**Hand-over after customer visit: cable camera dolly**

The customer rents out camera gear for outdoor sport and concerts. He needs a self-propelled camera dolly: a motor-driven trolley on one tensioned rope, tethered to a safety rope, with a three-axis stabilised camera head below. We would build 20 a year.

**Ropes (his own)**
- 100 m span, 6 mm main rope at 2.5 kN, slopes up to 15 degrees
- 5 mm safety rope about 0.2 m above it

**Running**
- 10 m/s
- From that speed, a normal stop within 10 m on the level
- If power or radio link fails, it stops by itself within 25 m, even downhill, and stays put
- It must know where it is, so that it slows before the ends, also on a wet rope

**Camera**
- From a 0.7 kg camcorder up to 3.6 kg, centre of mass up to 60 mm above its base
- 38 mm dovetail, 1/4-20 screw
- One full turn of pan; tilt from straight down to 45 degrees up; level horizon while the dolly swings 25 degrees either way

**Safety**
- The tether holds ten times the full weight
- The head must not fall if its fixings let go

**Size and mass**
- Goes whole into a case 1.1 m long inside
- At most 12 kg with the heaviest camera

**Must take**
- His six-cell packs: 22.2 V, 5 Ah, 145 x 48 x 42 mm
- His 12 V video radio, 63 x 57 x 14 mm, beside the camera head
- Accessories on two 15 mm rods at 60 mm centres

**Surroundings:** outdoors, with showers.

**Cost:** parts and labour under 4,500 euros each.

**Our side:** we are a small camera-rigging workshop. There is no money for moulds or dies, and one fitter assembles each dolly with hand tools.

**Design reasoning**

**What the rope has to give**

I take the full 12 kg for slopes and stops. A 15 degree slope asks 12 x 9.81 x sin 15 = 30 N. A stop from 10 m/s in 10 m asks 12 x 100 / 20 = 60 N. The failure stop, downhill in 25 m, asks 12 x 100 / 50 + 30 = 54 N, from something that needs no power.

Grip comes first. The simple layout is two wheels standing on the rope, one of them driven. That wheel carries half the weight, 59 N. Even in a vee of 44 degrees, with an assumed wet friction of 0.15, it pulls only 59 / sin 22 x 0.15 = 24 N, so it slips on the slope. I therefore run the rope under two idlers and over a driven wheel between them. With the idlers 900 mm apart, the rope leaves the middle wheel at 5.45 degrees on each side. At 2.5 kN it presses with 2 x 2,500 x sin 5.45 = 475 N. The same vee then holds about 190 N wet and 500 N dry, at 0.4. The idlers carry (475 + 118) / 2 = 296 N each, and the length over them is 995 mm.

**A frame that swallows the motor**

A single spine plate would leave every wheel overhung. Two plates with the rope between them carry each axle at both ends. They stand 60 mm apart, because the motor reaches 51 mm in behind the front plate, which leaves 9 mm between its turning bell and the rear plate.

The plates are 3 mm 6061, laser cut as trusses and anodised. About 220 mm from the middle the bending moment is 296 x 0.23 = 68 N m. With the chords' middles 85 mm apart that makes 400 N per plate, and the thinner chord there, 11 x 3 mm, sees 12 MPa. Strength does not set the thickness. Two turned dowel posts with spigots sit in bored holes and keep the drive shaft's two bearings in line; bought hexagon spacers do most of the rest.

**Drive and brake**

The rope runs at a radius of 56 mm on the drive wheel. A 50 mm outrunner of 270 rpm/V gives 1.06 N m at 30 A and 2.1 N m at 60 A. Straight on the wheel, its peak would be 2.1 / 0.056 = 38 N, short of the 60 N stop. A 3:1 toothed belt, 28 to 84 teeth and 15 mm wide, brings this to about 54 N steady and 108 N peak after losses. At 10 m/s the motor turns at 5,120 rpm, which takes 19 V of the 22.2. The motor sits on a slotted plate that tensions the belt.

The wheel has a replaceable polyurethane tyre, squeezed between two rings on an aluminium core. The stainless shaft runs in two sealed 6000 bearings.

In normal use the motor brakes. A full pack cannot take that current, so the speed controller sends all of it to a 0.5 ohm resistor on the rear plate, from 27 V up, which is above the full pack's 25.2 V. For failures I add a bought spring-applied brake, keyed to the drive shaft. The 54 N above ask 3.0 N m; I take 4 N m, or 71 N at the rope. Motor braking alone would not hold the dolly once power is gone. The control board's enable line opens the main switch, which feeds the brake, and also shuts the controller's brake output.

The motor makes 19 V at 10 m/s and the brake releases from 18 V, so on the controller's own supply it would stay open if the pack dropped out at speed. A diode between main switch and controller therefore holds the motor's current back, and the brake is fed from the pack's side of it. The diode takes about 0.6 V and leaves 21.6 V for the 19 V of full speed. It is screwed to the rear plate, which cools it.

**Knowing where it is**

Counting on the driven wheel would lose position whenever the tyre slips. I count on the left idler, which only rolls along. Its 22 magnets of alternating pole and two Hall latches give 44 steps a turn, one every 2 x pi x 44 / 44 = 6.3 mm of rope. A feed from ahead of the main switch keeps the count alive through a stop. The rigger clamps padded stops on the rope, the end points are taught inside them, and the count is zeroed against a stop at walking pace.

**The head**

A yoke on both sides of the camera would be stiffer, but would fix the camera's width. I use one arm per axis. The roll axis rises at 35 degrees, which puts the face of the roll joint's base 122 x sin 35 = 70 mm above the point where roll and tilt cross, so a longer camera can reach back under it.

One direct-drive joint, 42 mm across, serves pan, roll and tilt: one set of motor, bearings and driver board to buy, and nearly one set of parts to make. This is my main answer to the price. Each gives 0.2 N m steady and 0.45 N m peak, with no gearing. That only works with a balanced camera: 0.2 / (3.6 x 9.81) is an offset of 5.7 mm. So every arm slides in the hub before it, and saddle and camera plate slide too. The tilt arm's 38 mm, with the plate 27 mm under the axis, reaches a centre of mass 65 mm above the camera's base without the riser.

The roll joint is loaded hardest, when the motor brakes at its full 108 N and slows an estimated 10.5 kg at 10.3 m/s². It carries about 4.3 kg, 110 mm beyond its lower bearing: 4.3 x (9.81 x cos 35 + 10.3 x sin 35) x 0.11 = 6.6 N m. With the bearings 15.9 mm apart that is 415 N on one and 475 N on the other, against a static rating of 840 N.

The head hangs from two milled blocks between the plates, through four gel bushes of 10 N/mm, meant to keep drive vibration out. Near 4 m/s the wheel turns at the heavy head's own 12 Hz, so that needs a trial. Two steel cords catch it if the bolts let go.

**Leads**

A slip ring above the pan motor feeds four thin cores, which run through the hollow shafts and along channels in the arms, closed by rubber strips. Flat coils under the roll and tilt caps take up turning and sliding; in the pan arm the lead lies in a rolling fold. Video goes by a coiled outside lead, and that limits pan to one turn. Between the plates, tie mounts hold the leads off wheel and rope.

**Making and assembling twenty**

Flat parts are laser cut and round ones turned. Arms, saddle and blocks are milled from 6061. Idlers are turned from acetal. Box, lid, caps and guard are printed in PA12, because moulds are ruled out.

The fitter builds wheel, idlers and front side separately, lays wheel and idlers into the rear side, and closes the frame with the front side, over the dowel posts. Brake, pulleys and belt follow from outside. The head goes on joint by joint, then the camera. For service, the battery is strapped outside the rear plate, and the belt comes off in front once the motor plate is slackened. A new tyre means opening the frame.

**Check against the brief**

- 10 m/s: met on the level at nominal voltage; uphill on a low pack, the voltage left over is to be calculated, then tested.
- Normal stop in 10 m: met, 108 N against 60 N, and below the wet grip.
- Failure stop in 25 m: met by calculation once the enable line drops. (71 - 30) / 12 = 3.4 m/s², or 14.7 m downhill, plus the radio's failsafe delay and the brake's closing time. Rolling free, these may take 0.5 s together, still to be set and measured. It then holds 71 N against 30 N. If the pack itself drops out at speed, the diode leaves the brake without current, so that it closes as well: to be tested. The resistor takes all the motor's braking, up to 30 x 10 = 300 W for 10 s down the full slope against its rated 100 W. That is 3 kJ, over the 2.5 kJ it bears in a pulse: missed, until a larger resistor is chosen.
- Position on a wet rope: to be tested.
- Cameras to 3.6 kg, 60 mm high: static balance met, 65 mm, if the camera is no wider than 155 mm and its centre of mass no more than 88 mm ahead of its back, which the customer must be asked; room under the roll joint for a tall camera, and fast moves with the heavy one, to be tested.
- Dovetail and camera screw: met, 38 mm and 1/4-20.
- Pan: met, 360 degrees. Tilt: met at the stops, 135 degrees usable either way from level; clearance of large cameras to be tested. Horizon: met; 38 degrees about the inclined roll axis give 30 degrees, as sin 38 x cos 35 = sin 30.
- Tether at ten times 12 kg, 1.18 kN: met. Links and pulley are rated 10 kN; the sleeve sees 133 MPa and yields at 190 MPa or more. Safety rope: met, at its pulley it runs 213 mm higher than the main rope does under the idlers.
- Head caught: only where the hanging bolts or bushes let go, by two cords rated 1.2 kN each, and still to be tested. The screws and joints below them have no second hold: missed there. Before release, a third cord must run beside the coiled video lead from the frame to the camera, with slack for every turn and slide. A steel cord like the other two would snap: if the foot's screws let go, nearly 7 kg, falling through some 350 mm of slack, bring 7 x 9.81 x 0.35 = 24 J, and 0.6 m of that cord, at an assumed stretch of 2%, takes 1,200 x 0.012 / 2 = 7 J. A cord that gives, its hold at the camera and a run clear of lens and joints have still to be worked out; whether it holds after a fall through its slack is then to be tested.
- Case: met, 995 mm.
- 12 kg: estimated 7.6 kg with the camcorder, so 10.5 kg with the heaviest camera; to be weighed.
- Packs, radio and rods: met, drawn at 145 x 48 x 42 mm, 63 x 57 x 14 mm, and 15 mm at 60 mm centres.
- Showers: bearings are sealed and the foot is closed, but the gimbal motors have only a narrow gap at the can to keep water out, and the travel motor's bell has open holes. The Hall board stands bare between the plates and needs a sealing coat. To be tested.
- Price: not costed; parts and labour must still be priced against the 4,500 euros. One joint used three times, no moulds, and bought drive parts serve it.

Weak spots that stay open:

- The large pulley holds by two set screws on flats, which need thread locker and checking.
- Pan arm and roll arm each hold the next joint by two M3 screws close together, at about 0.85 kN each in the roll joint when the motor brakes hardest: the 4.3 kg pull with 60 N, 127 mm from the screws' seat, and the screws resist at 4.5 mm. Their class and tightening have yet to be set for it.
- With 7 kg of head and camera the bushes sink 70 / 40 = 1.75 mm, which nearly uses up the cords' 2 mm of slack. That slack must be set with the heavy camera on. Full motor braking adds 4.3 x 10.3 x 0.23 / 0.124 = 82 N on one pair and sinks it 5.9 mm in all, past the bushes' 5 mm height: they must become stiffer or stand wider apart.
- The dolly has no buffers of its own and relies on the rigger's stops. Hitting one at 10 m/s could break the head off. The control board therefore slows for each end from where the brake alone could still stop the dolly, 14.7 m downhill plus its closing time, and drops the enable line when the idler's count and the motor's sensors differ by more than the tyre's slip, still to be measured on a wet rope. Buffers for the frame's ends must be designed, for 12 x 100 / 2 = 600 J.

The model does not yet have the third cord.

design.py (build123d, millimetres) builds the pieces and their assembly, and ends with product, the parts list, where each made piece names the folder of its shop programs. Its other words: bodies: what moves as one, the first standing still; joins: how the copies of a body hold; joints: a tree, each at 0 in the pose drawn; stops: copies that meet at the end of a range; couples: gears, screws, belts and cables; springs: their two ends; cables: drawn only; order: each copy with the way it comes from, and how far; show: about six seconds of the product at work; stands: false if it is held, hung or bolted down; mounted: what a wall, door or bench holds; bends: pressed aside as the other moves; carries: the load of its use; yearly: how many are made in a year; spec: the ratings, loads, sizes and flows of such a product; drives: what moves each axis; tools: tool points with their payload. Part 1 of 5:

FILE: design.py
"""Cable camera dolly: a belt-driven truss trolley with a three-axis gimbal hung under it."""

import math

from build123d import *


def sin(degrees):
    return math.sin(math.radians(degrees))


def cos(degrees):
    return math.cos(math.radians(degrees))


def polar(r, *angles):
    return [(r * cos(a), r * sin(a)) for a in angles]


def corners(x, y, about=(0, 0)):
    return [(about[0] + i * x, about[1] + k * y) for i in (-1, 1) for k in (-1, 1)]


def mirrored(places):
    return [(side * x, y) for x, y in places for side in (-1, 1)]


def turned(places, about, angle):
    return [(about[0] + x * cos(angle) - y * sin(angle), about[1] + x * sin(angle) + y * cos(angle)) for x, y in places]


# ---------------------------------------------------------------- standard parts
PITCH = {2: 0.4, 2.5: 0.45, 3: 0.5, 4: 0.7, 5: 0.8, 8: 1.25}
CLEAR = {2: 2.4, 2.5: 2.9, 3: 3.4, 4: 4.5, 5: 5.5, 8: 8.2}
CAP_HEAD = {2: (3.8, 1.5), 2.5: (4.5, 2), 3: (5.5, 2.5), 4: (7, 3), 8: (13, 6)}  # ISO 4762: head, key
BUTTON_HEAD = {2.5: (4.7, 1.4, 1.5), 3: (5.7, 1.65, 2), 4: (7.6, 2.2, 2.5), 5: (9.5, 2.75, 3)}  # ISO 7380: head, height, key
SUNK_HEAD = {3: 6.72, 4: 8.96}  # ISO 10642
LOCK_NUT = {3: (5.5, 2.4, 4), 4: (7, 3.2, 5), 8: (13, 6.8, 9.2)}  # ISO 10511: flats, hexagon, height
WASHER = {4: (4.3, 9, 0.8), 5: (5.3, 10, 1), 8: (8.4, 20, 2)}
IDLER_BEARING, SHAFT_BEARING, JOINT_BEARING = (8, 22, 7), (10, 26, 8), (10, 19, 5)  # 608, 6000, F6800
JOINT_BEARING_FLANGE, JOINT_BEARING_CORNER = (21, 1), 0.3
PIN_D, PIN_L, CLINCH_HOLE = 2, 10, 4.2  # ISO 8752 spring pin; M3 self-clinching nut
LEAD_IN, POST_THREAD = 0.3, 10

# ---------------------------------------------------------------- frame: x along the rope, heights from the line of the idler axles
GAP, PLATE_T = 60, 3
INNER, OUTER = GAP / 2, GAP / 2 + PLATE_T
IDLER_X, AXLE_D, AXLE_STEP, TIP_R = 450, 8, 19, 17  # the holes above and below suit larger and smaller idlers, with the rope left where it runs
TOP_CHORD, KEEL, WING_SLOPE, TIP_RISE = -4.5, -154, 18.2, 22
APEX_PEAK, APEX_FOOT, APEX_R, APEX_BOLT = 60.5, 80, 16, (0, 39.5)
TIP_ROOT, LUG_R, WINDOW_R = 374, 6, 2.5
KEEPER = (372.5, -53.3)


def lower_chord(x):
    return KEEPER[1] + (x - KEEPER[0]) * math.tan(math.radians(WING_SLOPE))


TOP_LUGS = mirrored([(x, TOP_CHORD) for x in (177, 271, 365)])
CHORD_POSTS = TOP_LUGS + mirrored([(89, -24.5)])
KEEPERS = mirrored([KEEPER])  # these two posts lie under the rope and keep the idlers from leaving it
LOW_LUGS = mirrored([(x, lower_chord(x)) for x in (93, 205, 318)])
IDLERS = mirrored([(IDLER_X, 0)])
AXLE_HOLES = [(x, k * AXLE_STEP) for x, _ in IDLERS for k in (-1, 0, 1)]
TETHER_HOLES, TETHER_HOLE_D = mirrored([(29.5, 15)]), 12
SPARE_HOLES, DOWEL_POSTS = [(71, -69)], mirrored([(233.5, -64)])
POST_D, POST_SPIGOT, POST_BORE = 8, 6, 4
WING_WINDOWS = [[(350.5, -17), (317, -60), (372, -42)], [(273, -19.5), (310.5, -57), (340, -19.5)], [(266.5, -23), (253, -81), (307, -63.5)]]
WINDOWS = WING_WINDOWS + [[(-x, z) for x, z in window[::-1]] for window in WING_WINDOWS] + [
    [(223, -19.5), (223, -43), (240, -60), (251, -67), (260, -19.5)],
    [(64, -31), (64, -62), (89.5, -62), (89.5, -31)],
    [(-260, -19.5), (-248.5, -71), (-192, -19.5)],
    [(-229, -64), (-160, -64), (-175, -15.5)],
    [(-168, -19.5), (-154.5, -61), (-91, -19.5)],
    [(-244, -74), (-246, -83), (-195, -100), (-186, -74)],
    [(-66.5, -15), (-118, -62), (-66.5, -62)]]

# ---------------------------------------------------------------- ropes and wheels
ROPE_D, SAFETY_ROPE_D, ROPE_END = 6, 5, 700  # the span is 100 m; only the 1.4 m about the dolly is drawn
ROPE_RISE, SAFETY_RISE = 3.3, 2.6  # toward the anchors
GROOVE_R, GROOVE_FLARE = ROPE_D / 2 + 0.1, 22
IDLER_D, IDLER_RIM, IDLER_ROOT, IDLER_HUB_D, IDLER_W = 95, 13, 41, 32, 22
MAGNET_D, MAGNET_L, MAGNET_R, MAGNET_COUNT = 3, 8, 36, 22
MAGNETS = polar(MAGNET_R, *[10 + k * 360 / MAGNET_COUNT for k in range(MAGNET_COUNT)])
MAGNET_HOLE, MAGNET_DEPTH = 2.9, 9  # pressed to the floor, poles alternating, so that the acetal closes in over them
SPACER_D, SPACER_BORE = 12, 8.2
DRIVE = (0, -57.5)
TYRE_D, TYRE_ROPE, TYRE_W, CORE_D = 120, 56, 16, 92
TYRE_SQUEEZE, WEDGE_R = 0.2, 2  # the tyre's groove is a vee: the rope wedges on its flanks, clear of the root
TYRE_ROOT = TYRE_ROPE - (ROPE_D / 2 - WEDGE_R) / sin(GROOVE_FLARE) - WEDGE_R
GUARD, GUARD_Z, GUARD_SCREWS = (110, GAP - 0.5, 3), 5.5, mirrored([(48, 1.5)])  # keeps a slack carabiner off tyre and rope
RIM_BORE, SPOKE_W, CORE_EYE, SPOKE_FILLET = 77, 7, 44, 4
TYRE_SCREWS = polar(42.3, *range(30, 390, 60))
RING_D, RING_BORE, RING_T = 104, 77, 2
HUB_D, HUB_FLANGE_D, HUB_FLANGE_T, HUB_END = 24, 44, 6, 21.5
HUB_PIN_D, HUB_PIN_AT = 3, 17.8  # ISO 8752 spring pin through hub and shaft
HUB_SCREWS = polar(17, 45, 135, 225, 315)
SHAFT_D, STUB_D, SHAFT_END, SHAFT_FLAT = 12, 8, 72, 0.6
HOUSING_D, HOUSING_T, HOUSING_PILOT, HOUSING_NECK, HOUSING_LIP, HOUSING_LIP_T = 46, 5, 30, 32, 22, 2.5
HOUSING_SCREWS, HOUSING_PILOT_L = polar(19.5, 45, 135, 225, 315), 4.5  # the pilot stands out of the plate, and centres the brake
END_FLOAT = 0.15  # of each outer ring in its housing: the posts that space the plates are held to 0.1
BEARING_OUT = OUTER - HOUSING_LIP_T - END_FLOAT
BEARING_IN = BEARING_OUT - SHAFT_BEARING[2]
BRAKE_D, BRAKE_L, BRAKE_BORE, BRAKE_SCREWS = 74, 22, 10, polar(33, 0, 120, 240)  # on the drive shaft, behind the rear plate
BRAKE_STUB_END, KEY, KEY_SEAT, KEY_AT = 52.5, (16, 3, 3), 1.8, 43.5  # DIN 6885 A

# ---------------------------------------------------------------- belt drive: HTD 3M, 28 to 84 teeth
BELT_PITCH, BELT_W, BELT_TEETH, BELT_BACK, BELT_LAND = 3, 15, 165, 0.8, 0.38
BELT_TOOTH = [(0.354, 1.148), (0.653, 0.944), (0.877, 0.553), (1.1, 0)]
BIG_TEETH, SMALL_TEETH, BELT_CENTRES = 84, 28, 161.3
PULLEY_BACK, PULLEY_W, BIG_HUB_D, BIG_L, BIG_RECESS_D = 38, 16.5, 32, 31, 63
SMALL_FLANGE_D, SMALL_FLANGE_T, SMALL_HUB_D, SMALL_L = 31, 0.8, 18, 25.5
BIG_SET_AT, SMALL_SET_AT, SET_ANGLES = 24, 21.5, (90, 0)
MOTOR = (BELT_CENTRES, DRIVE[1])
MOTOR_D, MOTOR_L, MOTOR_FOOT, MOTOR_SHAFT_L = 50, 54, 10, 35
MOTOR_SCREWS = polar(21, 0, 90, 180, 270)
MOTOR_PLATE, MOTOR_PLATE_X, MOTOR_PLATE_EYE, BELT_TAKE_UP = 76, -3, 20, 3
MOTOR_PLATE_BOLTS = [(-32.3, 30), (26.7, 26.5), (-32.3, -29.5), (26.7, -29)]

# ---------------------------------------------------------------- accessory rods: 15 mm at 60 centres
ROD_D, ROD_WALL, ROD_SPAN, ROD_Z, ROD_OUT, ROD_L = 15, 1.5, 60, -128, 109, 142
ROD_CLAMP, ROD_CLAMP_T, ROD_CLAMP_R, ROD_CLAMP_OUT = (92, 20), 8, 3, 81
ROD_BOLT_X, ROD_PINCH_X, SLIT = 14, 40.5, 2

# ---------------------------------------------------------------- control box, sensors and supply
BOX_AT, BOX, BOX_WALL, BOX_RIM, BOX_BAND = (-127, -96.5), (114, 69, 35), 2.5, 1.2, 12
BOX_BOSSES, BOX_BOSS_R = corners(51, 28.5), 4
BOARD_AT, BOARD, BOARD_T, BOARD_Z, BOARD_HOLES = (0, 6.5), (92, 44), 1.6, 16, corners(28, 18)
PLUGS = {"drive": (-39, -15.7), "supply": (-17.2, -12.8), "fuse": (-1.15, -12.8), "gimbal": (16.15, -12.8), "radio": (39, -12.8),  # all face the lid; the first five lie along the lower edge
         "Hall": (-10, 18.6), "service": (0, 18.6), "receiver": (8, 18.6), "CAN": (16.3, 18.6), "link lamp": (-31.5, -7.5), "green lamp": (-31.5, 0), "mode": (-31.5, 7.5), "knob": (38, -5)}
BOX_POSTS = turned(BOARD_HOLES, BOARD_AT, 0)
BOX_SCREWS = turned(BOX_POSTS, BOX_AT, 0)
BOX_WAY, WAY_D, GROMMET_BORE = (-10, -10), 16, 12
GREEN_LAMP, SMALL_LAMP, KNOB, MODE_SWITCH = (-35, 12), (-35, -1), (38, 12), (-29, 26.5)
MODE_SWITCH_BODY, POT_TAB, POT_REACH = (19, 6.5), 7.8, 17.5
GLAND_X, SOCKET_X, LEAD_SOCKET_X, PORT_Z, FUSE_X, FUSE_Z = -22, 0.5, 27, 13, 39, 10.5
LEAD_SOCKET = (13, 6)
RECEIVER_AT, RECEIVER = (0, 12), (36, 22, 9)
AERIAL = (-60, -31)
HALL_AT, HALL_TURN, HALL_BOARD, HALL_HOLES, HALL_POST = (-400.5, -15.5), -21, (52, 34), corners(22, 13), 18
HALL_SCREWS, HALL_PLUG = turned(HALL_HOLES, HALL_AT, HALL_TURN), (21, 0)
CARRIER_AT, CARRIER_TURN, CARRIER, CARRIER_T = (-285, -75), -30, (52, 34), 5
CARRIER_HOLES, REGULATOR_HOLES, REGULATOR_POST = [(-14, -4), (20, 3)], corners(22, 13), 3
CARRIER_SCREWS = turned(CARRIER_HOLES, CARRIER_AT, CARRIER_TURN)
REGULATOR, REGULATOR_FOOT = (34, 22, 11), 2.5
STRIP, STRIP_AT, STRIP_SCREWS = (13, 49, 3), (-2, -15.5), [(0, 20.5), (0, 9)]
STRIP_HOLES = [(0, -21), (0, -14), (0, -7), (0, 0), (0, 15)] + [(x, y) for x in (-3.2, 3.2) for y in (-17.5, -10.5)]
TRAY_AT, TRAY, TRAY_SPACER = (-111, -104), (150, 72), 3
BATTERY_AT, BATTERY, BATTERY_PAD = (-111, -100), (145, 48, 42), 2
STRAP_X, STRAP_W, STRAP_T = (-127, -65), 20, 1.5
POWER_AT, POWER, POWER_HOLES = (35, -112), (60, 30, 18), mirrored([(22, 0)])
ESC_AT, ESC, ESC_HOLES = (112, -97), (56, 40, 18), corners(22, 14)
DIODE_AT, DIODE, DIODE_HOLES = (74.5, -97.5), (11, 22, 14), [(0, -7), (0, 7)]  # keeps the motor's current from the brake; the rear plate cools it
RESISTOR_AT, RESISTOR, RESISTOR_HOLES = (135, -45), (65, 47, 24), corners(17.5, 18.5)  # the rear plate cools it
RESISTOR_FOOT, RESISTOR_REACH = 3.5, 44
REAR_WAYS = [(166, -102), (-8, -130)]  # motor leads; supply and signal
FEED_FUSE_AT, FEED_FUSE = (55, -133.5), (24, 10, 14)
CLIP_H, LANE_Z, WING_CLIP, HALL_CLIP, REAR_CLIP, DECK_CLIP = 8, -112, (-180, -102), (-312, -62), (-60, -108), (58, 6)  # clips keep the leads off wheel and rope
LANE_CLIPS = [(x, LANE_Z) for x in (-55, 0, 55)]
SLEEVE_D, SLEEVE_BORE, SLEEVE_L = 4, 2.5, 6  # lines the holes that the gimbal's inner leads pass

# ---------------------------------------------------------------- tether
LINK_BAR, LINK_SMALL, LINK_BIG, LINK_L, LINK_LEAN = 8, 10.1, 19, 35, 17
SHEAVE_D, SHEAVE_ROOT, SHEAVE_W, CHEEK_D, CHEEK_T, EYE_D, EYE_DROP = 30, 11, 12, 34, 2, 12, 33

# ---------------------------------------------------------------- gimbal mount and column
MOUNT_Z, MOUNT_X, MOUNT_BOLT_X = -146, 52.8, 8.3
BLOCK, BLOCK_WINDOW, BLOCK_BOTTOM, BLOCK_SCREW_Y = (32, GAP, 26), (24, 36), -166, 24
MOUNT_BOLTS = mirrored([(MOUNT_X - MOUNT_BOLT_X, MOUNT_Z), (MOUNT_X + MOUNT_BOLT_X, MOUNT_Z)])
DECK, DECK_GAP = (150, 82), 2
LANYARD_D, LANYARD_X, LANYARD_TAB, LANYARD_FERRULE, LANYARD_LEAN = 1.5, -67, 11, (5, 18), 22  # two steel cords catch the gimbal if its bolts let go
LANYARD_BOLT, LANYARD_HOLES = (-MOUNT_X - MOUNT_BOLT_X, MOUNT_Z), [(LANYARD_X, side * (OUTER + LANYARD_FERRULE[0] / 2)) for side in (-1, 1)]
LANYARD_STOP, LANYARD_SLACK = (LANYARD_D, 8, 2), 2
BLOCK_SCREW_X = 9
BLOCK_SCREWS, DAMPERS = corners(MOUNT_X - BLOCK_SCREW_X, BLOCK_SCREW_Y), corners(MOUNT_X + BLOCK_SCREW_X, BLOCK_SCREW_Y)
# The lower gimbal plate floats on four gel bushes and touches no metal. At 10 N/mm each, the gimbal bounces at 20 Hz, or 13 Hz with the heaviest camera
DAMPER_D, DAMPER_H, DAMPER_NECK, DAMPER_RING_D, DAMPER_SQUEEZE = 16, 5, 10, 14, 0.15
DECK_SPACER, DAMPER_WASHER = (4.3, 7, 2 * PLATE_T + DECK_GAP + DAMPER_H), (4.3, 16, 1.2)
FOOT, FOOT_X, FOOT_CORNER, FOOT_SPIGOT, FOOT_BORE = (47, 43, 27), -2, 7, 9, 26
FOOT_TOP = BLOCK_BOTTOM - 2 * PLATE_T - DECK_GAP
FOOT_SCREWS, FOOT_BUTTON = corners(15, 14), (3, -17)
COLUMN_D, COLUMN_BORE, COLUMN_FLOOR, COLUMN_RECESS = 43, 37, 6, (27, 3.5)
COLUMN_SCREW_ANGLES = (90, 210, 330)
COLUMN_WAYS, BUSH_D = [(0, 31.5), (270, 11), (150, 11)], 6  # angle, height
FOCUS_ANGLE, FOCUS_Z, FOCUS_EARS, FOCUS_D, FOCUS_KNOB = 190, 25, 17, 28, (31, 47)
SLIP_RING_D, SLIP_RING_L, SLIP_RING_SCREWS, DRIVER_WAYS = 12.5, 20, mirrored([(9.5, 0)]), [(0, -10.5), (0, 10.5)]  # supply and CAN of the pan driver
BRACKET_Z, BRACKET_T, BRACKET_D, BRACKET_EAR, BRACKET_PINCH_X = -267, 8, 51, (42, 16), -33
BRACKET_SHOULDER_D, BRACKET_SLIT, BRACKET_PIN_Z, BRACKET_PIN_IN = 45, 2.5, 4, 5  # it sits on a shoulder of the pan base, and a pin in its slit sets its angle
BRACKET_TAB, RADIO_SCREWS = [(0, -20), (60, -30), (60, 4), (0, 14)], [(52, -21), (52, -5)]
RADIO, RADIO_AT = (63, 57, 14), (71.5, -23.5)
GIMBAL_PLUG, GIMBAL_PLUG_AT = (25, 6, 10), (58, -20, -192)  # an XT30 pair in the gimbal's supply

# ---------------------------------------------------------------- gimbal joint: z along its axis, from the face of its base toward its cap
JOINT_D, JOINT_BASE, JOINT_FLOOR, JOINT_BAY, JOINT_REBATE = 42, 15.5, 5.5, 37, (39.6, 1.5)
JOINT_LOBE_R, JOINT_CIRCLE, LOBE_FILLET, DRIVER_Z, DRIVER_T = 3.5, 16, 2.2, 12.6, 1
CAP_SCREWS, DRIVER_SCREWS = polar(JOINT_CIRCLE, 60, 180, 300), polar(JOINT_CIRCLE, 120, 240)
PHASE_WAY = polar(14.5, 150)[0]
STATOR_D, STATOR_BORE, STATOR_TOP, STATOR_STACK, END_TURNS, BOSS_END = 36, 22, -3, 10, 1.5, -13.4
CAN_BORE, CAN_END, SPIGOT_TOP = 39, -17, -15
JOINT_SHAFT_BORE, JOINT_FLAT, JOINT_PITCH, HUB_FACE = 6, 4.3, 1, -30
SHIM, STOP_T, JOINT_NUT, RING_MAGNET = (10.05, 13, 0.5), 1.5, (14, 3), (10.05, 14, 4)  # on the shaft, in this order, over the upper bearing
RING_MAGNET_PILOT = 1.5  # the end of the shaft centres the magnet; the nut under it is non-magnetic, and leaves its field to the angle sensor
SHIM_Z = JOINT_FLOOR + JOINT_BEARING_FLANGE[1]
STOP_Z = SHIM_Z + SHIM[2]
JOINT_NUT_Z = STOP_Z + STOP_T
JOINT_SHAFT_TOP = JOINT_NUT_Z + JOINT_NUT[1] + RING_MAGNET_PILOT
STOP_RING_R, STOP_FINGER_R, STOP_PIN_R, STOP_PIN_ANGLE, STOP_PIN_IN = 10.3, 12, 11.7, 30, 4  # the end stops of roll and tilt
STOP_PINS = polar(STOP_PIN_R, -STOP_PIN_ANGLE, STOP_PIN_ANGLE)
CLAMP_SCREWS, CLAMP_SLOT = corners(9.5, 13.5), (16, 5)
CAP_TOP, CAP_WALL, CAP_EDGE = 23, 1.8, 5
ARM_W, ARM_T, ARM_EDGE, ARM_PLAY = 18, 10, 3, 0.05
ARM_SLIDE, ARM_SEAT = HUB_FACE + ARM_T / 2, JOINT_FLOOR + ARM_T / 2  # middles of the arm in the hub, and of the arm in the base
TONGUE_END, TONGUE_STEP, TONGUE_T, TONGUE_R, TONGUE_SCREWS = 11.5, 24, 7, 4.2, [(16, -5.5), (16, 5.5)]
CHANNEL_W, CHANNEL_DEPTH, CHANNEL_END_R, CHANNEL_PAST = 4.5, 6, 12.5, 6
STOP_GROOVE = (CLEAR[3], 4.4)  # closed at both ends; the tip of a screw runs in it, so that no arm can leave its slot
TICK_PITCH, TICK_DEPTH = 2.5, 0.2  # the balancing scale on each tail
ARM_COVER_W, ARM_COVER_T = 5, 3  # rubber, squeezed by a tenth in the channel
LEVER_STUD, LONG_LEVER_STUD, WING_SPAN = 13, 19, 13  # the saddle's two have wings that turn clear of arm and plate

# ---------------------------------------------------------------- gimbal axes and arms
PAN_Z = -269
CROSS = (-35, -406)  # where the roll and tilt axes cross
ROLL_RISE, ROLL_REACH, TILT_REACH, CAMERA_DIP, CAMERA_SIDE = 35, 122, 73, 27, 25
ROLL_SWING, TILT_SWING = 40, 137  # to the stops; the controller stays 2 degrees inside, which is 30 of horizon and 135 of tilt
ROLL_HUB_TURN, TILT_HUB_TURN = 90, ROLL_RISE - CAMERA_DIP - 90
# How far each balancing slide goes, in and out. All the way out, and without the riser, they balance a camera of 3.6 kg
# that is up to 155 wide, with its centre of mass up to 70 above its base and 88 ahead of its back.
PAN_SHIFT, ROLL_SHIFT, TILT_SHIFT, SADDLE_SHIFT, PLATE_SHIFT = (-10, 30), (-4, 30), (0, 38), (-8, 14), (-10, 16)
FOLD_R, FOLD_BAY_DEPTH = 3, 7.2  # the lead from the slip ring lies folded back in the pan arm's tail; the fold rolls half as far as the arm slides
FOLD_AT = PAN_SHIFT[1] / 2 + FOLD_R + 1  # from the pan axis
COLUMN_L = FOOT_TOP - FOOT[2] - PAN_Z - JOINT_BASE
PAN_KNEE = (PAN_Z + ARM_SLIDE - CROSS[1] - (ROLL_REACH + ARM_SEAT) * sin(ROLL_RISE)) / cos(ROLL_RISE)
PAN_RUN = CROSS[0] + (ROLL_REACH + ARM_SEAT) * cos(ROLL_RISE) - PAN_KNEE * sin(ROLL_RISE)
ROLL_BAR, ROLL_SIDE, ROLL_KNEE = ROLL_REACH + ARM_SLIDE, TILT_REACH + ARM_SEAT, 25.5
TILT_BAR, TILT_DROP, TILT_KNEE = TILT_REACH + ARM_SLIDE, 44, 17
# each arm: its middle line as far as the axis of the hub that it slides in, its tail beyond that, and its bend radius
PAN_ARM = ([(TONGUE_END, 0), (PAN_KNEE, 0), (PAN_KNEE + PAN_RUN * sin(ROLL_RISE), -PAN_RUN * cos(ROLL_RISE))], 46.5, 24)
ROLL_ARM = ([(TONGUE_END, 0), (ROLL_BAR - ROLL_KNEE, 0), (ROLL_BAR, -ROLL_KNEE), (ROLL_BAR, -ROLL_SIDE)], 50, 22)
TILT_ARM = ([(-CAMERA_SIDE, 0), (TILT_BAR - TILT_KNEE, 0), (TILT_BAR, -TILT_KNEE), (TILT_BAR, -TILT_DROP)], 52, 12)
TILT_ARM_NOSE = 46

# ---------------------------------------------------------------- camera carrier: x forward, y to the camera's left, z up from the tilt axis
SADDLE, SADDLE_R = (54, 50), 4
SADDLE_BOTTOM, SLIDE_BOTTOM, SLIDE_TOP, CAMERA_BOTTOM = -TILT_DROP - ARM_T / 2, -35, -27, -14
SADDLE_TOP, PLATE_LEVER_Z, SADDLE_STOP_Y = -28, -32, 5.25
DOVETAIL_W, DOVETAIL_ANGLE, DOVETAIL_LAND, DOVETAIL_PLAY = 38, 60, 1, 0.05  # 38 mm camera dovetail
CATCH_X, CATCH_D, CATCH_L, CATCH_RISE, CATCH_FLOOR = -20, 4, 8.5, 2.5, -47  # a sprung pin stands in the plate's rear slot until its stud is pushed down
CATCH_PUSH, CATCH_STUD, CATCH_STUD_Z, CATCH_SLOT_W, CATCH_SPRING = 2.8, (2, 10), -38.5, 2.5, (3.6, 0.35)
SLIDE_ENDS, SLIDE_SLOTS, SLIDE_SLOT_W = (-45, 59), [(CATCH_X - sum(PLATE_SHIFT) / 2, PLATE_SHIFT[1] - PLATE_SHIFT[0] + CATCH_D), (42, 26)], 12
SLIDE_TAPER, SLIDE_RAMP, SLIDE_RAMP_ANGLE = (5, 1.5), 2.7, 30  # the ends find the dovetail, and ride over the catch
RISER, RISER_X, RISER_CHANNEL, RISER_SCREWS = (40, 29), 8, (13, 9), corners(14, 10.5)
CAMERA_SCREW, CAMERA_SCREW_HOLE = 6.35, 6.6  # 1/4-20
SADDLE_SCREWS, CONTROLLER, CONTROLLER_SPACER = corners(18.5, 17), (44, 41, 1.2), 5
COVER_H, COVER_CHAMFER, COVER_WALL, COVER_WAY, COVER_WAY_D = 13, 6, 1.6, (10, -53), 4
LENS_D, LENS_Z, LENS_FRONT = 54, 16, 46

AXLE_HEIGHT = -CROSS[1] + (SADDLE[0] / 2 - COVER_CHAMFER) * sin(CAMERA_DIP) - (SADDLE_BOTTOM - COVER_H) * cos(CAMERA_DIP)

UP = (Align.CENTER, Align.CENTER, Align.MIN)
DOWN = (Align.CENTER, Align.CENTER, Align.MAX)


# ================================================================ features
def half_section(points):
    """The half section of a round piece, from (radius, height) corners."""
    with BuildSketch(Plane.XZ) as half:
        Polygon(*points, align=None)
    return half.sketch


def sleeve_section(bore, outside, z0, z1, edge=LEAD_IN):
    r0, r1 = bore / 2, outside / 2
    return half_section([(r0 + edge, z0), (r1 - edge, z0), (r1, z0 + edge), (r1, z1 - edge), (r1 - edge, z1), (r0 + edge, z1), (r0, z1 - edge), (r0, z0 + edge)])


def rope_groove(root, rim, radius=GROOVE_R):
    """The section of a round-bottomed groove with flared flanks."""
    foot = (root + radius * (1 - sin(GROOVE_FLARE)), radius * cos(GROOVE_FLARE))
    mouth = (rim + 1, foot[1] + (rim + 1 - foot[0]) * math.tan(math.radians(GROOVE_FLARE)))
    with BuildSketch(Plane.XZ) as groove:
        with BuildLine():
            ThreePointArc(foot, (root, 0), (foot[0], -foot[1]))
            Polyline((foot[0], -foot[1]), (mouth[0], -mouth[1]), mouth, foot)
        make_face()
    return groove.sketch


def holes(places, d, depth, face=Plane.XY):
    """Holes at places on a face whose z points out of the metal."""
    with Locations(*[face.location * Pos(x, y) for x, y in places]):
        Cylinder(d / 2, depth, align=DOWN, mode=Mode.SUBTRACT)


def blind_threads(places, d, depth, face=Plane.XY):
    holes(places, d, depth, face)
    holes(places, d - PITCH[d], depth + 3 * PITCH[d], face)


def countersinks(places, d, face=Plane.XY):
    with Locations(*[face.location * Pos(x, y) for x, y in places]):
        Cone(d / 2, SUNK_HEAD[d] / 2, (SUNK_HEAD[d] - d) / 2, align=DOWN, mode=Mode.SUBTRACT)


def top(z):
    return Plane.XY.offset(z)


def underside(z):
    return Plane((0, 0, z), x_dir=(1, 0, 0), z_dir=(0, 0, -1))


def flank(angle, r, z=0):
    """The face that looks outward at that angle about z, r from the axis; its y is up."""
    return Plane((r * cos(angle), r * sin(angle), z), x_dir=(-sin(angle), cos(angle), 0), z_dir=(cos(angle), sin(angle), 0))


CENTRE = [(0, 0)]


# ================================================================ frame
def truss():
    """The outline, windows and holes that both side plates have."""
    tip = (IDLER_X, TOP_CHORD + (IDLER_X - TIP_ROOT) * math.tan(math.radians(TIP_RISE)))
    keel_end = KEEPER[0] + (KEEL - KEEPER[1]) / math.tan(math.radians(WING_SLOPE))
    half = [(keel_end, KEEL), (IDLER_X, lower_chord(IDLER_X)), tip, (TIP_ROOT, TOP_CHORD), (APEX_FOOT, TOP_CHORD)]
    with BuildSketch() as side:
        Polygon(*half, (0, APEX_PEAK), *[(-x, z) for x, z in half[::-1]], align=None)
        fillet(side.vertices().sort_by(Axis.Y)[-1], APEX_R)
        with Locations(*IDLERS):
            SlotCenterToCenter(2 * AXLE_STEP, 2 * TIP_R, rotation=90)
        with Locations(*TOP_LUGS, *KEEPERS, *LOW_LUGS):
            Circle(LUG_R)
        for window in WINDOWS:
            with BuildSketch(mode=Mode.SUBTRACT) as opening:
                Polygon(*window, align=None)
                fillet(opening.vertices(), WINDOW_R)
        for places, d in ((AXLE_HOLES + [APEX_BOLT], CLEAR[AXLE_D]), (TETHER_HOLES, TETHER_HOLE_D), (CHORD_POSTS + SPARE_HOLES, CLEAR[4]), (DOWEL_POSTS, POST_SPIGOT),
                          (KEEPERS + LOW_LUGS + turned(HOUSING_SCREWS, DRIVE, 0) + BOX_SCREWS, CLEAR[3]), (MOUNT_BOLTS + [(0, MOUNT_Z)], CLEAR[5]),
                          (mirrored([(ROD_SPAN / 2, ROD_Z)]), ROD_D + 0.4), ([DRIVE], HOUSING_PILOT)):
            with Locations(*places):
                Circle(d / 2, mode=Mode.SUBTRACT)
    return side.sketch


def make_front_plate():
    with BuildPart() as plate:
        extrude(truss(), PLATE_T)
        with BuildSketch():
            with Locations(MOTOR):
                SlotCenterToCenter(2 * BELT_TAKE_UP, MOTOR_D + 2)
        extrude(amount=PLATE_T, mode=Mode.SUBTRACT)
        holes(turned(MOTOR_PLATE_BOLTS, MOTOR, 0) + mirrored([(ROD_BOLT_X, ROD_Z)]), CLEAR[4], PLATE_T, top(PLATE_T))
        holes(HALL_SCREWS, CLEAR[2.5], PLATE_T, top(PLATE_T))
        holes(CARRIER_SCREWS, CLEAR[3], PLATE_T, top(PLATE_T))
        holes([AERIAL], 6.5, PLATE_T, top(PLATE_T))  # SMA bulkhead
        holes(turned([BOX_WAY], BOX_AT, 0), WAY_D, PLATE_T, top(PLATE_T))
    return plate.part


def make_rear_plate():
    with BuildPart() as plate:
        extrude(truss(), PLATE_T)
        holes(turned(ESC_HOLES, ESC_AT, 0) + turned(POWER_HOLES, POWER_AT, 0) + turned(DIODE_HOLES, DIODE_AT, 0) + turned(RESISTOR_HOLES, RESISTOR_AT, 0) + GUARD_SCREWS, CLEAR[3], PLATE_T, top(PLATE_T))
        holes(turned(BRAKE_SCREWS, DRIVE, 0), CLINCH_HOLE, PLATE_T, top(PLATE_T))
        countersinks([(x, -z) for x, z in turned(HOUSING_SCREWS, DRIVE, 0)], 3, underside(0))  # the brake lies over these heads
        holes(REAR_WAYS, WAY_D, PLATE_T, top(PLATE_T))
    return plate.part


def make_motor_plate():
    with BuildPart() as plate:
        with BuildSketch():
            with Locations((MOTOR_PLATE_X, 0)):
                RectangleRounded(MOTOR_PLATE, MOTOR_PLATE, 6)
            with Locations(*MOTOR_PLATE_BOLTS):  # the slots tension the belt
                SlotCenterToCenter(2 * BELT_TAKE_UP, CLEAR[4], mode=Mode.SUBTRACT)
        extrude(amount=PLATE_T)
        holes(CENTRE, MOTOR_PLATE_EYE, PLATE_T, top(PLATE_T))
        holes(MOTOR_SCREWS, CLEAR[4], PLATE_T, top(PLATE_T))
    return plate.part


AXLE_SPACER_L, BEARING_SPACER_L = (GAP - IDLER_W) / 2, IDLER_W - 2 * IDLER_BEARING[2]


def make_dowel_post():  # its spigots lie in bored holes, and so keep the drive shaft's two bearings in line
    spigot, end = POST_SPIGOT / 2 - 0.01, OUTER - 0.2
    half = [(POST_BORE / 2, end), (spigot - LEAD_IN, end), (spigot, end - LEAD_IN), (spigot, INNER), (POST_D / 2, INNER)]
    with BuildPart() as post:
        revolve(half_section(half + [(r, -z) for r, z in half[::-1]]), Axis.Z)
    return post.part


def spacer(length, bore=SPACER_BORE, outside=SPACER_D):
    with BuildPart() as sleeve:
        revolve(sleeve_section(bore, outside, 0, length), Axis.Z)
    return sleeve.part


def make_axle_spacer():
    return spacer(AXLE_SPACER_L)


def make_bearing_spacer():  # between the inner rings
    return spacer(BEARING_SPACER_L)


def make_tether_sleeve():  # the lower carabiner is clipped round it
    return spacer(GAP)


IDLER_EDGE, IDLER_WAIST, IDLER_SEAT = 0.6, 18, IDLER_BEARING[1] - 0.08


def make_idler(magnets=False):
    seat, face, cheek = IDLER_SEAT / 2, IDLER_W / 2, IDLER_RIM / 2
    half = [(IDLER_D / 2, cheek - IDLER_EDGE), (IDLER_D / 2 - IDLER_EDGE, cheek), (IDLER_HUB_D / 2, cheek), (IDLER_HUB_D / 2, face), (seat + 0.5, face), (seat, face - 0.5),
            (seat, BEARING_SPACER_L / 2), (IDLER_WAIST / 2, BEARING_SPACER_L / 2)]
    with BuildPart() as idler:
        revolve(half_section(half + [(r, -z) for r, z in half[::-1]]), Axis.Z)
        revolve(rope_groove(IDLER_ROOT, IDLER_D / 2), Axis.Z, mode=Mode.SUBTRACT)
        if magnets:
            holes(MAGNETS, MAGNET_HOLE, MAGNET_DEPTH, top(cheek))
    return idler.part


def make_encoder_idler():
    return make_idler(magnets=True)


# ================================================================ drive wheel and its shaft; z points to the viewer, from the rope's plane
SHAFT_SHOULDER, SHAFT_JOURNAL = BEARING_IN, (SHAFT_BEARING[0] + 0.01) / 2  # m5: the inner rings turn under the rope's load
SHAFT_FRONT = [(SHAFT_D / 2, SHAFT_SHOULDER - LEAD_IN), (SHAFT_D / 2 - LEAD_IN, SHAFT_SHOULDER), (SHAFT_JOURNAL, SHAFT_SHOULDER), (SHAFT_JOURNAL, PULLEY_BACK - LEAD_IN),
               (SHAFT_JOURNAL - LEAD_IN, PULLEY_BACK), (STUB_D / 2, PULLEY_BACK), (STUB_D / 2, SHAFT_END - 0.6), (STUB_D / 2 - 0.6, SHAFT_END)]
BRAKE_STUB = (BRAKE_BORE - 0.02) / 2  # the rear bearing slides over it
SHAFT_REAR = [(BRAKE_STUB - 0.6, -BRAKE_STUB_END), (BRAKE_STUB, 0.6 - BRAKE_STUB_END), (BRAKE_STUB, -BEARING_OUT - 1), (SHAFT_JOURNAL, -BEARING_OUT - 0.4), (SHAFT_JOURNAL, -SHAFT_SHOULDER),
              (SHAFT_D / 2 - LEAD_IN, -SHAFT_SHOULDER), (SHAFT_D / 2, LEAD_IN - SHAFT_SHOULDER)]
FLAT_AT, FLAT_L = PULLEY_BACK + BIG_SET_AT, 8
KEY_FLOOR = Plane((BRAKE_STUB - KEY_SEAT, 0, -KEY_AT), x_dir=(0, 0, 1), z_dir=(1, 0, 0))


def key_seat():
    with BuildSketch(KEY_FLOOR) as seat:
        SlotOverall(*KEY[:2])
    return seat.sketch


def make_drive_shaft():
    with BuildPart() as shaft:
        revolve(half_section([(0, SHAFT_REAR[0][1]), *SHAFT_REAR, *SHAFT_FRONT, (0, SHAFT_END)]), Axis.Z)
        with Locations(*[flank(angle, STUB_D / 2 - SHAFT_FLAT, FLAT_AT).location for angle in SET_ANGLES]):  # for the pulley's set screws
            Box(STUB_D, FLAT_L, STUB_D, align=UP, mode=Mode.SUBTRACT)
        holes(CENTRE, HUB_PIN_D, SHAFT_D, flank(90, SHAFT_D / 2, -HUB_PIN_AT))
        extrude(key_seat(), KEY[2], mode=Mode.SUBTRACT)
    return shaft.part


HOUSING_L = OUTER - BEARING_IN
HOUSING_SPIGOT, HOUSING_SEAT = HOUSING_PILOT / 2 - 0.02, SHAFT_BEARING[1] + 0.01  # H7


def make_bearing_housing():  # z from its flange toward the other plate
    seat, end = HOUSING_SEAT / 2, HOUSING_L - PLATE_T
    with BuildPart() as housing:
        revolve(half_section([(HOUSING_LIP / 2, -HOUSING_PILOT_L), (HOUSING_SPIGOT - 0.5, -HOUSING_PILOT_L), (HOUSING_SPIGOT, 0.5 - HOUSING_PILOT_L), (HOUSING_SPIGOT, 0), (HOUSING_D / 2, 0), (HOUSING_D / 2, HOUSING_T),
                              (HOUSING_NECK / 2, HOUSING_T), (HOUSING_NECK / 2, end), (seat + 0.5, end), (seat, end - 0.5), (seat, HOUSING_LIP_T - PLATE_T), (HOUSING_LIP / 2, HOUSING_LIP_T - PLATE_T)]), Axis.Z)
        holes(HOUSING_SCREWS, 3, HOUSING_T, top(HOUSING_T))
    return housing.part


WHEEL_HUB_BORE, WHEEL_HUB_PILOT = SHAFT_D + 0.02, HUB_D / 2 - 0.02
HUB_BACK = -TYRE_W / 2 - HUB_FLANGE_T


def make_wheel_hub():
    bore, face = WHEEL_HUB_BORE / 2, TYRE_W / 2
    with BuildPart() as hub:
        revolve(half_section([(bore + LEAD_IN, -HUB_END), (HUB_D / 2, -HUB_END), (HUB_D / 2, HUB_BACK), (HUB_FLANGE_D / 2, HUB_BACK), (HUB_FLANGE_D / 2, -face), (WHEEL_HUB_PILOT, -face),
                              (WHEEL_HUB_PILOT, face - 0.5), (WHEEL_HUB_PILOT - 0.5, face), (bore + LEAD_IN, face), (bore, face - LEAD_IN), (bore, LEAD_IN - HUB_END)]), Axis.Z)
        holes(HUB_SCREWS, 3, HUB_FLANGE_T, top(-face))
        holes(CENTRE, HUB_PIN_D, HUB_D, flank(90, HUB_D / 2, -HUB_PIN_AT))
    return hub.part


CORE_EDGE = 0.5


def make_wheel_core():
    with BuildSketch() as windows:
        Circle(RIM_BORE / 2)
        Circle(CORE_EYE / 2, mode=Mode.SUBTRACT)
        for angle in (30, 90, 150):
            Rectangle(CORE_D, SPOKE_W, rotation=angle, mode=Mode.SUBTRACT)
        fillet(windows.vertices(), SPOKE_FILLET)
    with BuildPart() as core:
        revolve(sleeve_section(HUB_D, CORE_D, -TYRE_W / 2, TYRE_W / 2, CORE_EDGE), Axis.Z)
        extrude(windows.sketch, TYRE_W, both=True, mode=Mode.SUBTRACT)
        holes(HUB_SCREWS + TYRE_SCREWS, CLEAR[3], TYRE_W, top(TYRE_W / 2))
    return core.part


TYRE_BORE = CORE_D - 2  # stretched over the core, and squeezed between the rings


def make_tyre():  # 95 Shore A polyurethane
    with BuildPart() as tyre:
        revolve(sleeve_section(TYRE_BORE, TYRE_D, -TYRE_W / 2 - TYRE_SQUEEZE, TYRE_W / 2 + TYRE_SQUEEZE, 0.8), Axis.Z)
        revolve(rope_groove(TYRE_ROOT, TYRE_D / 2, WEDGE_R), Axis.Z, mode=Mode.SUBTRACT)
    return tyre.part


def make_tyre_ring():
    with BuildPart() as ring:
        Cylinder(RING_D / 2, RING_T, align=UP)
        holes(CENTRE, RING_BORE, RING_T, top(RING_T))
        holes(TYRE_SCREWS, CLEAR[3], RING_T, top(RING_T))
    return ring.part


INSERT_D, INSERT_L = 4, 5


def make_tyre_guard():  # z from the rear plate toward the front
    long, wide, thick = GUARD
    with BuildPart() as guard:
        with Locations((0, GUARD_Z + thick)):
            Box(long, thick, wide, align=(Align.CENTER, Align.MAX, Align.MIN))
            Box(long, 4 * thick, thick, align=(Align.CENTER, Align.MAX, Align.MIN))
        fillet(guard.edges().filter_by(Axis.Z).group_by(Axis.Y)[-1], 1)
        with Locations(*GUARD_SCREWS):
            Cylinder(BOX_BOSS_R + 0.5, 2 * INSERT_L, align=UP)
        holes([(x, -z) for x, z in GUARD_SCREWS], INSERT_D, INSERT_L + 2, underside(0))
    return guard.part


# ================================================================ rods
def make_rod():
    with BuildPart() as rod:
        Cylinder(ROD_D / 2, ROD_L, align=UP)
        holes(CENTRE, ROD_D - 2 * ROD_WALL, ROD_L, top(ROD_L))
    return rod.part


ROD_BORE = ROD_D + 0.05


def make_rod_clamp():
    below = flank(270, ROD_CLAMP[1] / 2, ROD_CLAMP_T / 2)
    with BuildPart() as clamp:
        with BuildSketch():
            RectangleRounded(*ROD_CLAMP, ROD_CLAMP_R)
            with Locations(*mirrored([(ROD_SPAN / 2, 0)])):
                Circle(ROD_BORE / 2, mode=Mode.SUBTRACT)
            with Locations(*mirrored([(ROD_CLAMP[0] / 2, 0)])):
                Rectangle(ROD_CLAMP[0] - ROD_SPAN, SLIT, mode=Mode.SUBTRACT)
        extrude(amount=ROD_CLAMP_T)
        holes(mirrored([(ROD_BOLT_X, 0)]), CLEAR[4], ROD_CLAMP_T, top(ROD_CLAMP_T))
        holes(mirrored([(ROD_PINCH_X, 0)]), 3, ROD_CLAMP[1], below)
        holes(mirrored([(ROD_PINCH_X, 0)]), CLEAR[3], ROD_CLAMP[1] / 2, below)
    return clamp.part


# ================================================================ control box and boards
LID_Z = BOX[2] - BOX_WALL


def make_box():
    wide, high, deep = BOX
    with BuildPart() as box:
        with BuildSketch():
            RectangleRounded(wide, high, 2)
        extrude(amount=deep)
        with BuildSketch(top(BOX_WALL)):
            Rectangle(wide - 2 * BOX_WALL, high - 2 * BOX_WALL)
            with Locations(*BOX_BOSSES):
                RectangleRounded(2 * BOX_BOSS_R + 1, 2 * BOX_BOSS_R + 1, 2, mode=Mode.SUBTRACT)
        extrude(amount=deep, mode=Mode.SUBTRACT)
        with BuildSketch(top(LID_Z)):
            RectangleRounded(wide - 2 * BOX_RIM, high - 2 * BOX_RIM, 1)
        extrude(amount=BOX_WALL, mode=Mode.SUBTRACT)
        with Locations(*BOX_POSTS):
            Cylinder(BOX_BOSS_R, BOARD_Z, align=UP)
        holes(BOX_POSTS, INSERT_D, BOARD_Z, top(BOARD_Z))
        holes(BOX_BOSSES, INSERT_D, INSERT_L + 3, top(LID_Z))
        holes([BOX_WAY], WAY_D + 5, BOX_WALL, top(BOX_WALL))  # clears the grommet's lip
        holes([(GLAND_X, PORT_Z), (SOCKET_X, PORT_Z)], 12.3, BOX_WALL, flank(270, high / 2))
        holes([(-FUSE_X, FUSE_Z)], 10.3, BOX_WALL, flank(90, high / 2))
        with BuildSketch(flank(270, high / 2)):
            with Locations((LEAD_SOCKET_X, PORT_Z)):
                Rectangle(LEAD_SOCKET[0] + 0.3, LEAD_SOCKET[1] + 0.3)
        extrude(amount=-BOX_WALL, mode=Mode.SUBTRACT)
    return box.part


def make_lid():
    with BuildPart() as lid:
        with BuildSketch():
            RectangleRounded(BOX[0] - 2 * BOX_RIM - 0.6, BOX[1] - 2 * BOX_RIM - 0.6, 1)
            with Locations(MODE_SWITCH):
                Rectangle(MODE_SWITCH_BODY[0] + 0.3, MODE_SWITCH_BODY[1] + 0.3, mode=Mode.SUBTRACT)
        extrude(amount=BOX_WALL)
        with Locations((BOX[0] / 2 - BOX_BAND, 0, BOX_WALL)):  # the seam of the band at its right end
            Box(0.8, BOX[1], 0.6, align=DOWN, mode=Mode.SUBTRACT)
        for place, d in ((GREEN_LAMP, 5.1), (SMALL_LAMP, 3.1), (KNOB, 7.3)):
            holes([place], d, BOX_WALL, top(BOX_WALL))
        holes([(KNOB[0], POT_TAB - KNOB[1])], 3, 1.6, underside(0))  # for the potentiometer's tab
        holes(BOX_BOSSES, CLEAR[3], BOX_WALL, top(BOX_WALL))
        countersinks(BOX_BOSSES, 3, top(BOX_WALL))
    return lid.part


BOARD_CORNER = 2


def bare_board(size, places, d):
    with BuildPart() as board:
        with BuildSketch():
            RectangleRounded(*size, BOARD_CORNER)
        extrude(amount=BOARD_T)
        holes(places, d, BOARD_T, top(BOARD_T))
    return board.part


def make_control_board():
    return bare_board(BOARD, BOARD_HOLES, 3.2)


def make_hall_board():
    return bare_board(HALL_BOARD, HALL_HOLES, 2.7)


def make_regulator_carrier():
    with BuildPart() as carrier:
        with BuildSketch():
            RectangleRounded(*CARRIER, 4)
        extrude(amount=CARRIER_T)
        holes(REGULATOR_HOLES, 3, CARRIER_T, top(CARRIER_T))
        holes(CARRIER_HOLES, CLEAR[3], CARRIER_T, top(CARRIER_T))
    return carrier.part


def make_tie_strip():  # takes cable ties for an accessory's leads
    with BuildPart() as strip:
        with BuildSketch():
            RectangleRounded(*STRIP[:2], 2)
        extrude(amount=STRIP[2])
        holes(STRIP_HOLES + STRIP_SCREWS, CLEAR[2.5], STRIP[2], top(STRIP[2]))
    return strip.part


TRAY_SCREWS = [(x - TRAY_AT[0], z - TRAY_AT[1]) for x, z in BOX_SCREWS]


def make_battery_tray():
    with BuildPart() as tray:
        with BuildSketch():
            RectangleRounded(*TRAY, 3)
            with Locations(*[(x - TRAY_AT[0], BATTERY_AT[1] - TRAY_AT[1] + side * (BATTERY[1] / 2 + 1.5)) for x in STRAP_X for side in (-1, 1)]):
                SlotCenterToCenter(STRAP_W + 1, 3, mode=Mode.SUBTRACT)
        extrude(amount=PLATE_T)
        holes(TRAY_SCREWS, CLEAR[3], PLATE_T, top(PLATE_T))
        countersinks([(x, -y) for x, y in TRAY_SCREWS], 3, underside(0))
    return tray.part


# ================================================================ gimbal mount and column
BLOCK_BOLTS, BLOCK_WALL, BLOCK_THREAD = mirrored([(MOUNT_BOLT_X, MOUNT_Z - BLOCK_BOTTOM)]), (GAP - BLOCK_WINDOW[1]) / 2, 12
BLOCK_THREADS = corners(BLOCK_SCREW_X, BLOCK_SCREW_Y)


def make_mount_block():
    with BuildPart() as block:
        with BuildSketch():
            Rectangle(*BLOCK[:2])
            RectangleRounded(*BLOCK_WINDOW, 5.5, mode=Mode.SUBTRACT)
        extrude(amount=BLOCK[2])
        for angle in (90, 270):
            holes(BLOCK_BOLTS, 5, GAP / 2, flank(angle, GAP / 2))
        blind_threads(BLOCK_THREADS, 4, BLOCK_THREAD, underside(0))
    return block.part


def make_gimbal_plate():  # one, turned over, is screwed to the blocks; the other to the foot, which it shuts against rain
    with BuildPart() as plate:
        with BuildSketch():
            RectangleRounded(*DECK, 2)
        extrude(amount=PLATE_T)
        holes(BLOCK_SCREWS + FOOT_SCREWS + LANYARD_HOLES, CLEAR[4], PLATE_T, top(PLATE_T))
        holes(DAMPERS, DAMPER_NECK, PLATE_T, top(PLATE_T))
        countersinks(BLOCK_SCREWS + FOOT_SCREWS, 4, top(PLATE_T))
    return plate.part


def make_damping_bush():  # z = 0 is the plate's underside
    bore, foot = DECK_SPACER[1] / 2, -DAMPER_H * (1 + DAMPER_SQUEEZE)
    with BuildPart() as bush:
        revolve(half_section([(bore, foot), (DAMPER_D / 2, foot), (DAMPER_D / 2, 0), (DAMPER_NECK / 2 + 0.1, 0), (DAMPER_NECK / 2 + 0.1, PLATE_T), (bore, PLATE_T)]), Axis.Z)
    return bush.part


FOOT_PILOT, FOOT_THREAD, BUTTON_D = COLUMN_BORE - 0.06, 9, 8
COLUMN_SCREW_Z = 5


def make_foot():
    with BuildPart() as foot:
        with BuildSketch():
            with Locations((FOOT_X, 0)):
                Rectangle(*FOOT[:2])
            chamfer(vertices(), FOOT_CORNER)
        extrude(amount=-FOOT[2])
        with Locations((0, 0, -FOOT[2])):
            Cylinder(FOOT_PILOT / 2, FOOT_SPIGOT, align=DOWN)
        chamfer(foot.edges().sort_by(Axis.Z)[0], 0.5)
        holes(CENTRE, FOOT_BORE, FOOT[2] + FOOT_SPIGOT)
        blind_threads(FOOT_SCREWS, 4, FOOT_THREAD)
        holes([FOOT_BUTTON], BUTTON_D, FOOT[1] / 2, flank(270, FOOT[1] / 2))
        for angle in COLUMN_SCREW_ANGLES:
            holes(CENTRE, 3, COLUMN_D / 4, flank(angle, COLUMN_D / 2, -FOOT[2] - COLUMN_SCREW_Z))
    return foot.part


COLUMN_SKIRT, COLUMN_SKIRT_BORE, SLIP_RING_HOLE = JOINT_REBATE[1] - 0.1, JOINT_REBATE[0] + 0.06, 8

def make_column():
    r, bore, recess = COLUMN_D / 2, COLUMN_BORE / 2, COLUMN_RECESS[0] / 2
    with BuildPart() as column:
        revolve(half_section([(COLUMN_SKIRT_BORE / 2, 0), (COLUMN_SKIRT_BORE / 2, -COLUMN_SKIRT), (r, -COLUMN_SKIRT), (r, COLUMN_L), (bore + 0.5, COLUMN_L), (bore, COLUMN_L - 0.5), (bore, COLUMN_FLOOR),
                              (SLIP_RING_HOLE / 2, COLUMN_FLOOR), (SLIP_RING_HOLE / 2, COLUMN_RECESS[1]), (recess, COLUMN_RECESS[1]), (recess, 0)]), Axis.Z)
        holes(CAP_SCREWS, CLEAR[2.5], COLUMN_FLOOR, top(COLUMN_FLOOR))
        holes(SLIP_RING_SCREWS, 2, COLUMN_FLOOR, top(COLUMN_FLOOR))
        holes(DRIVER_WAYS, SLEEVE_D, COLUMN_FLOOR, top(COLUMN_FLOOR))
        for angle in COLUMN_SCREW_ANGLES:
            holes(CENTRE, CLEAR[3], 4, flank(angle, r, COLUMN_L - COLUMN_SCREW_Z))
            countersinks(CENTRE, 3, flank(angle, r, COLUMN_L - COLUMN_SCREW_Z))
        for angle, height in COLUMN_WAYS:
            holes(CENTRE, BUSH_D, 4, flank(angle, r, height))
        holes(CENTRE, SLEEVE_D, 4, flank(FOCUS_ANGLE, r, FOCUS_Z))
        holes([(0, -FOCUS_EARS), (0, FOCUS_EARS)], 2.5, 4, flank(FOCUS_ANGLE, r, FOCUS_Z))
    return column.part


BRACKET_BORE, BRACKET_FILLET, BRACKET_LEAD_IN = JOINT_D + 0.04, 3.5, 0.5


def make_radio_bracket():
    ear = flank(270, BRACKET_EAR[1] / 2, BRACKET_T / 2)
    with BuildPart() as bracket:
        with BuildSketch() as outline:
            Circle(BRACKET_D / 2)
            Polygon(*BRACKET_TAB, align=None)
            Rectangle(*BRACKET_EAR, align=(Align.MAX, Align.CENTER))
            fillet([v for v in outline.vertices() if abs(v.Y) > 1], BRACKET_FILLET)
            Circle(BRACKET_BORE / 2, mode=Mode.SUBTRACT)
        extrude(amount=BRACKET_T)
        chamfer(bracket.faces().sort_by(Axis.Z)[0].inner_wires()[0].edges(), BRACKET_LEAD_IN)
        Box(BRACKET_EAR[0], BRACKET_SLIT, BRACKET_T, align=(Align.MAX, Align.CENTER, Align.MIN), mode=Mode.SUBTRACT)
        holes(RADIO_SCREWS, CLEAR[3], BRACKET_T, top(BRACKET_T))
        holes([(BRACKET_PINCH_X, 0)], 4, BRACKET_EAR[1], ear)
        holes([(BRACKET_PINCH_X, 0)], CLEAR[4], BRACKET_EAR[1] / 2, ear)
    return bracket.part


# ================================================================ gimbal joint, the same for pan, roll and tilt
JOINT_BOSS = STATOR_BORE / 2 - 0.02
BASE_FRONT = [(JOINT_BOSS - LEAD_IN, BOSS_END), (JOINT_BOSS, BOSS_END + LEAD_IN), (JOINT_BOSS, STATOR_TOP), (STATOR_BORE / 2 + 1, STATOR_TOP), (STATOR_BORE / 2 + 1, 0)]
BASE_RIM = [(JOINT_D / 2 - LEAD_IN, 0), (JOINT_D / 2, LEAD_IN), (JOINT_D / 2, JOINT_BASE - JOINT_REBATE[1])]
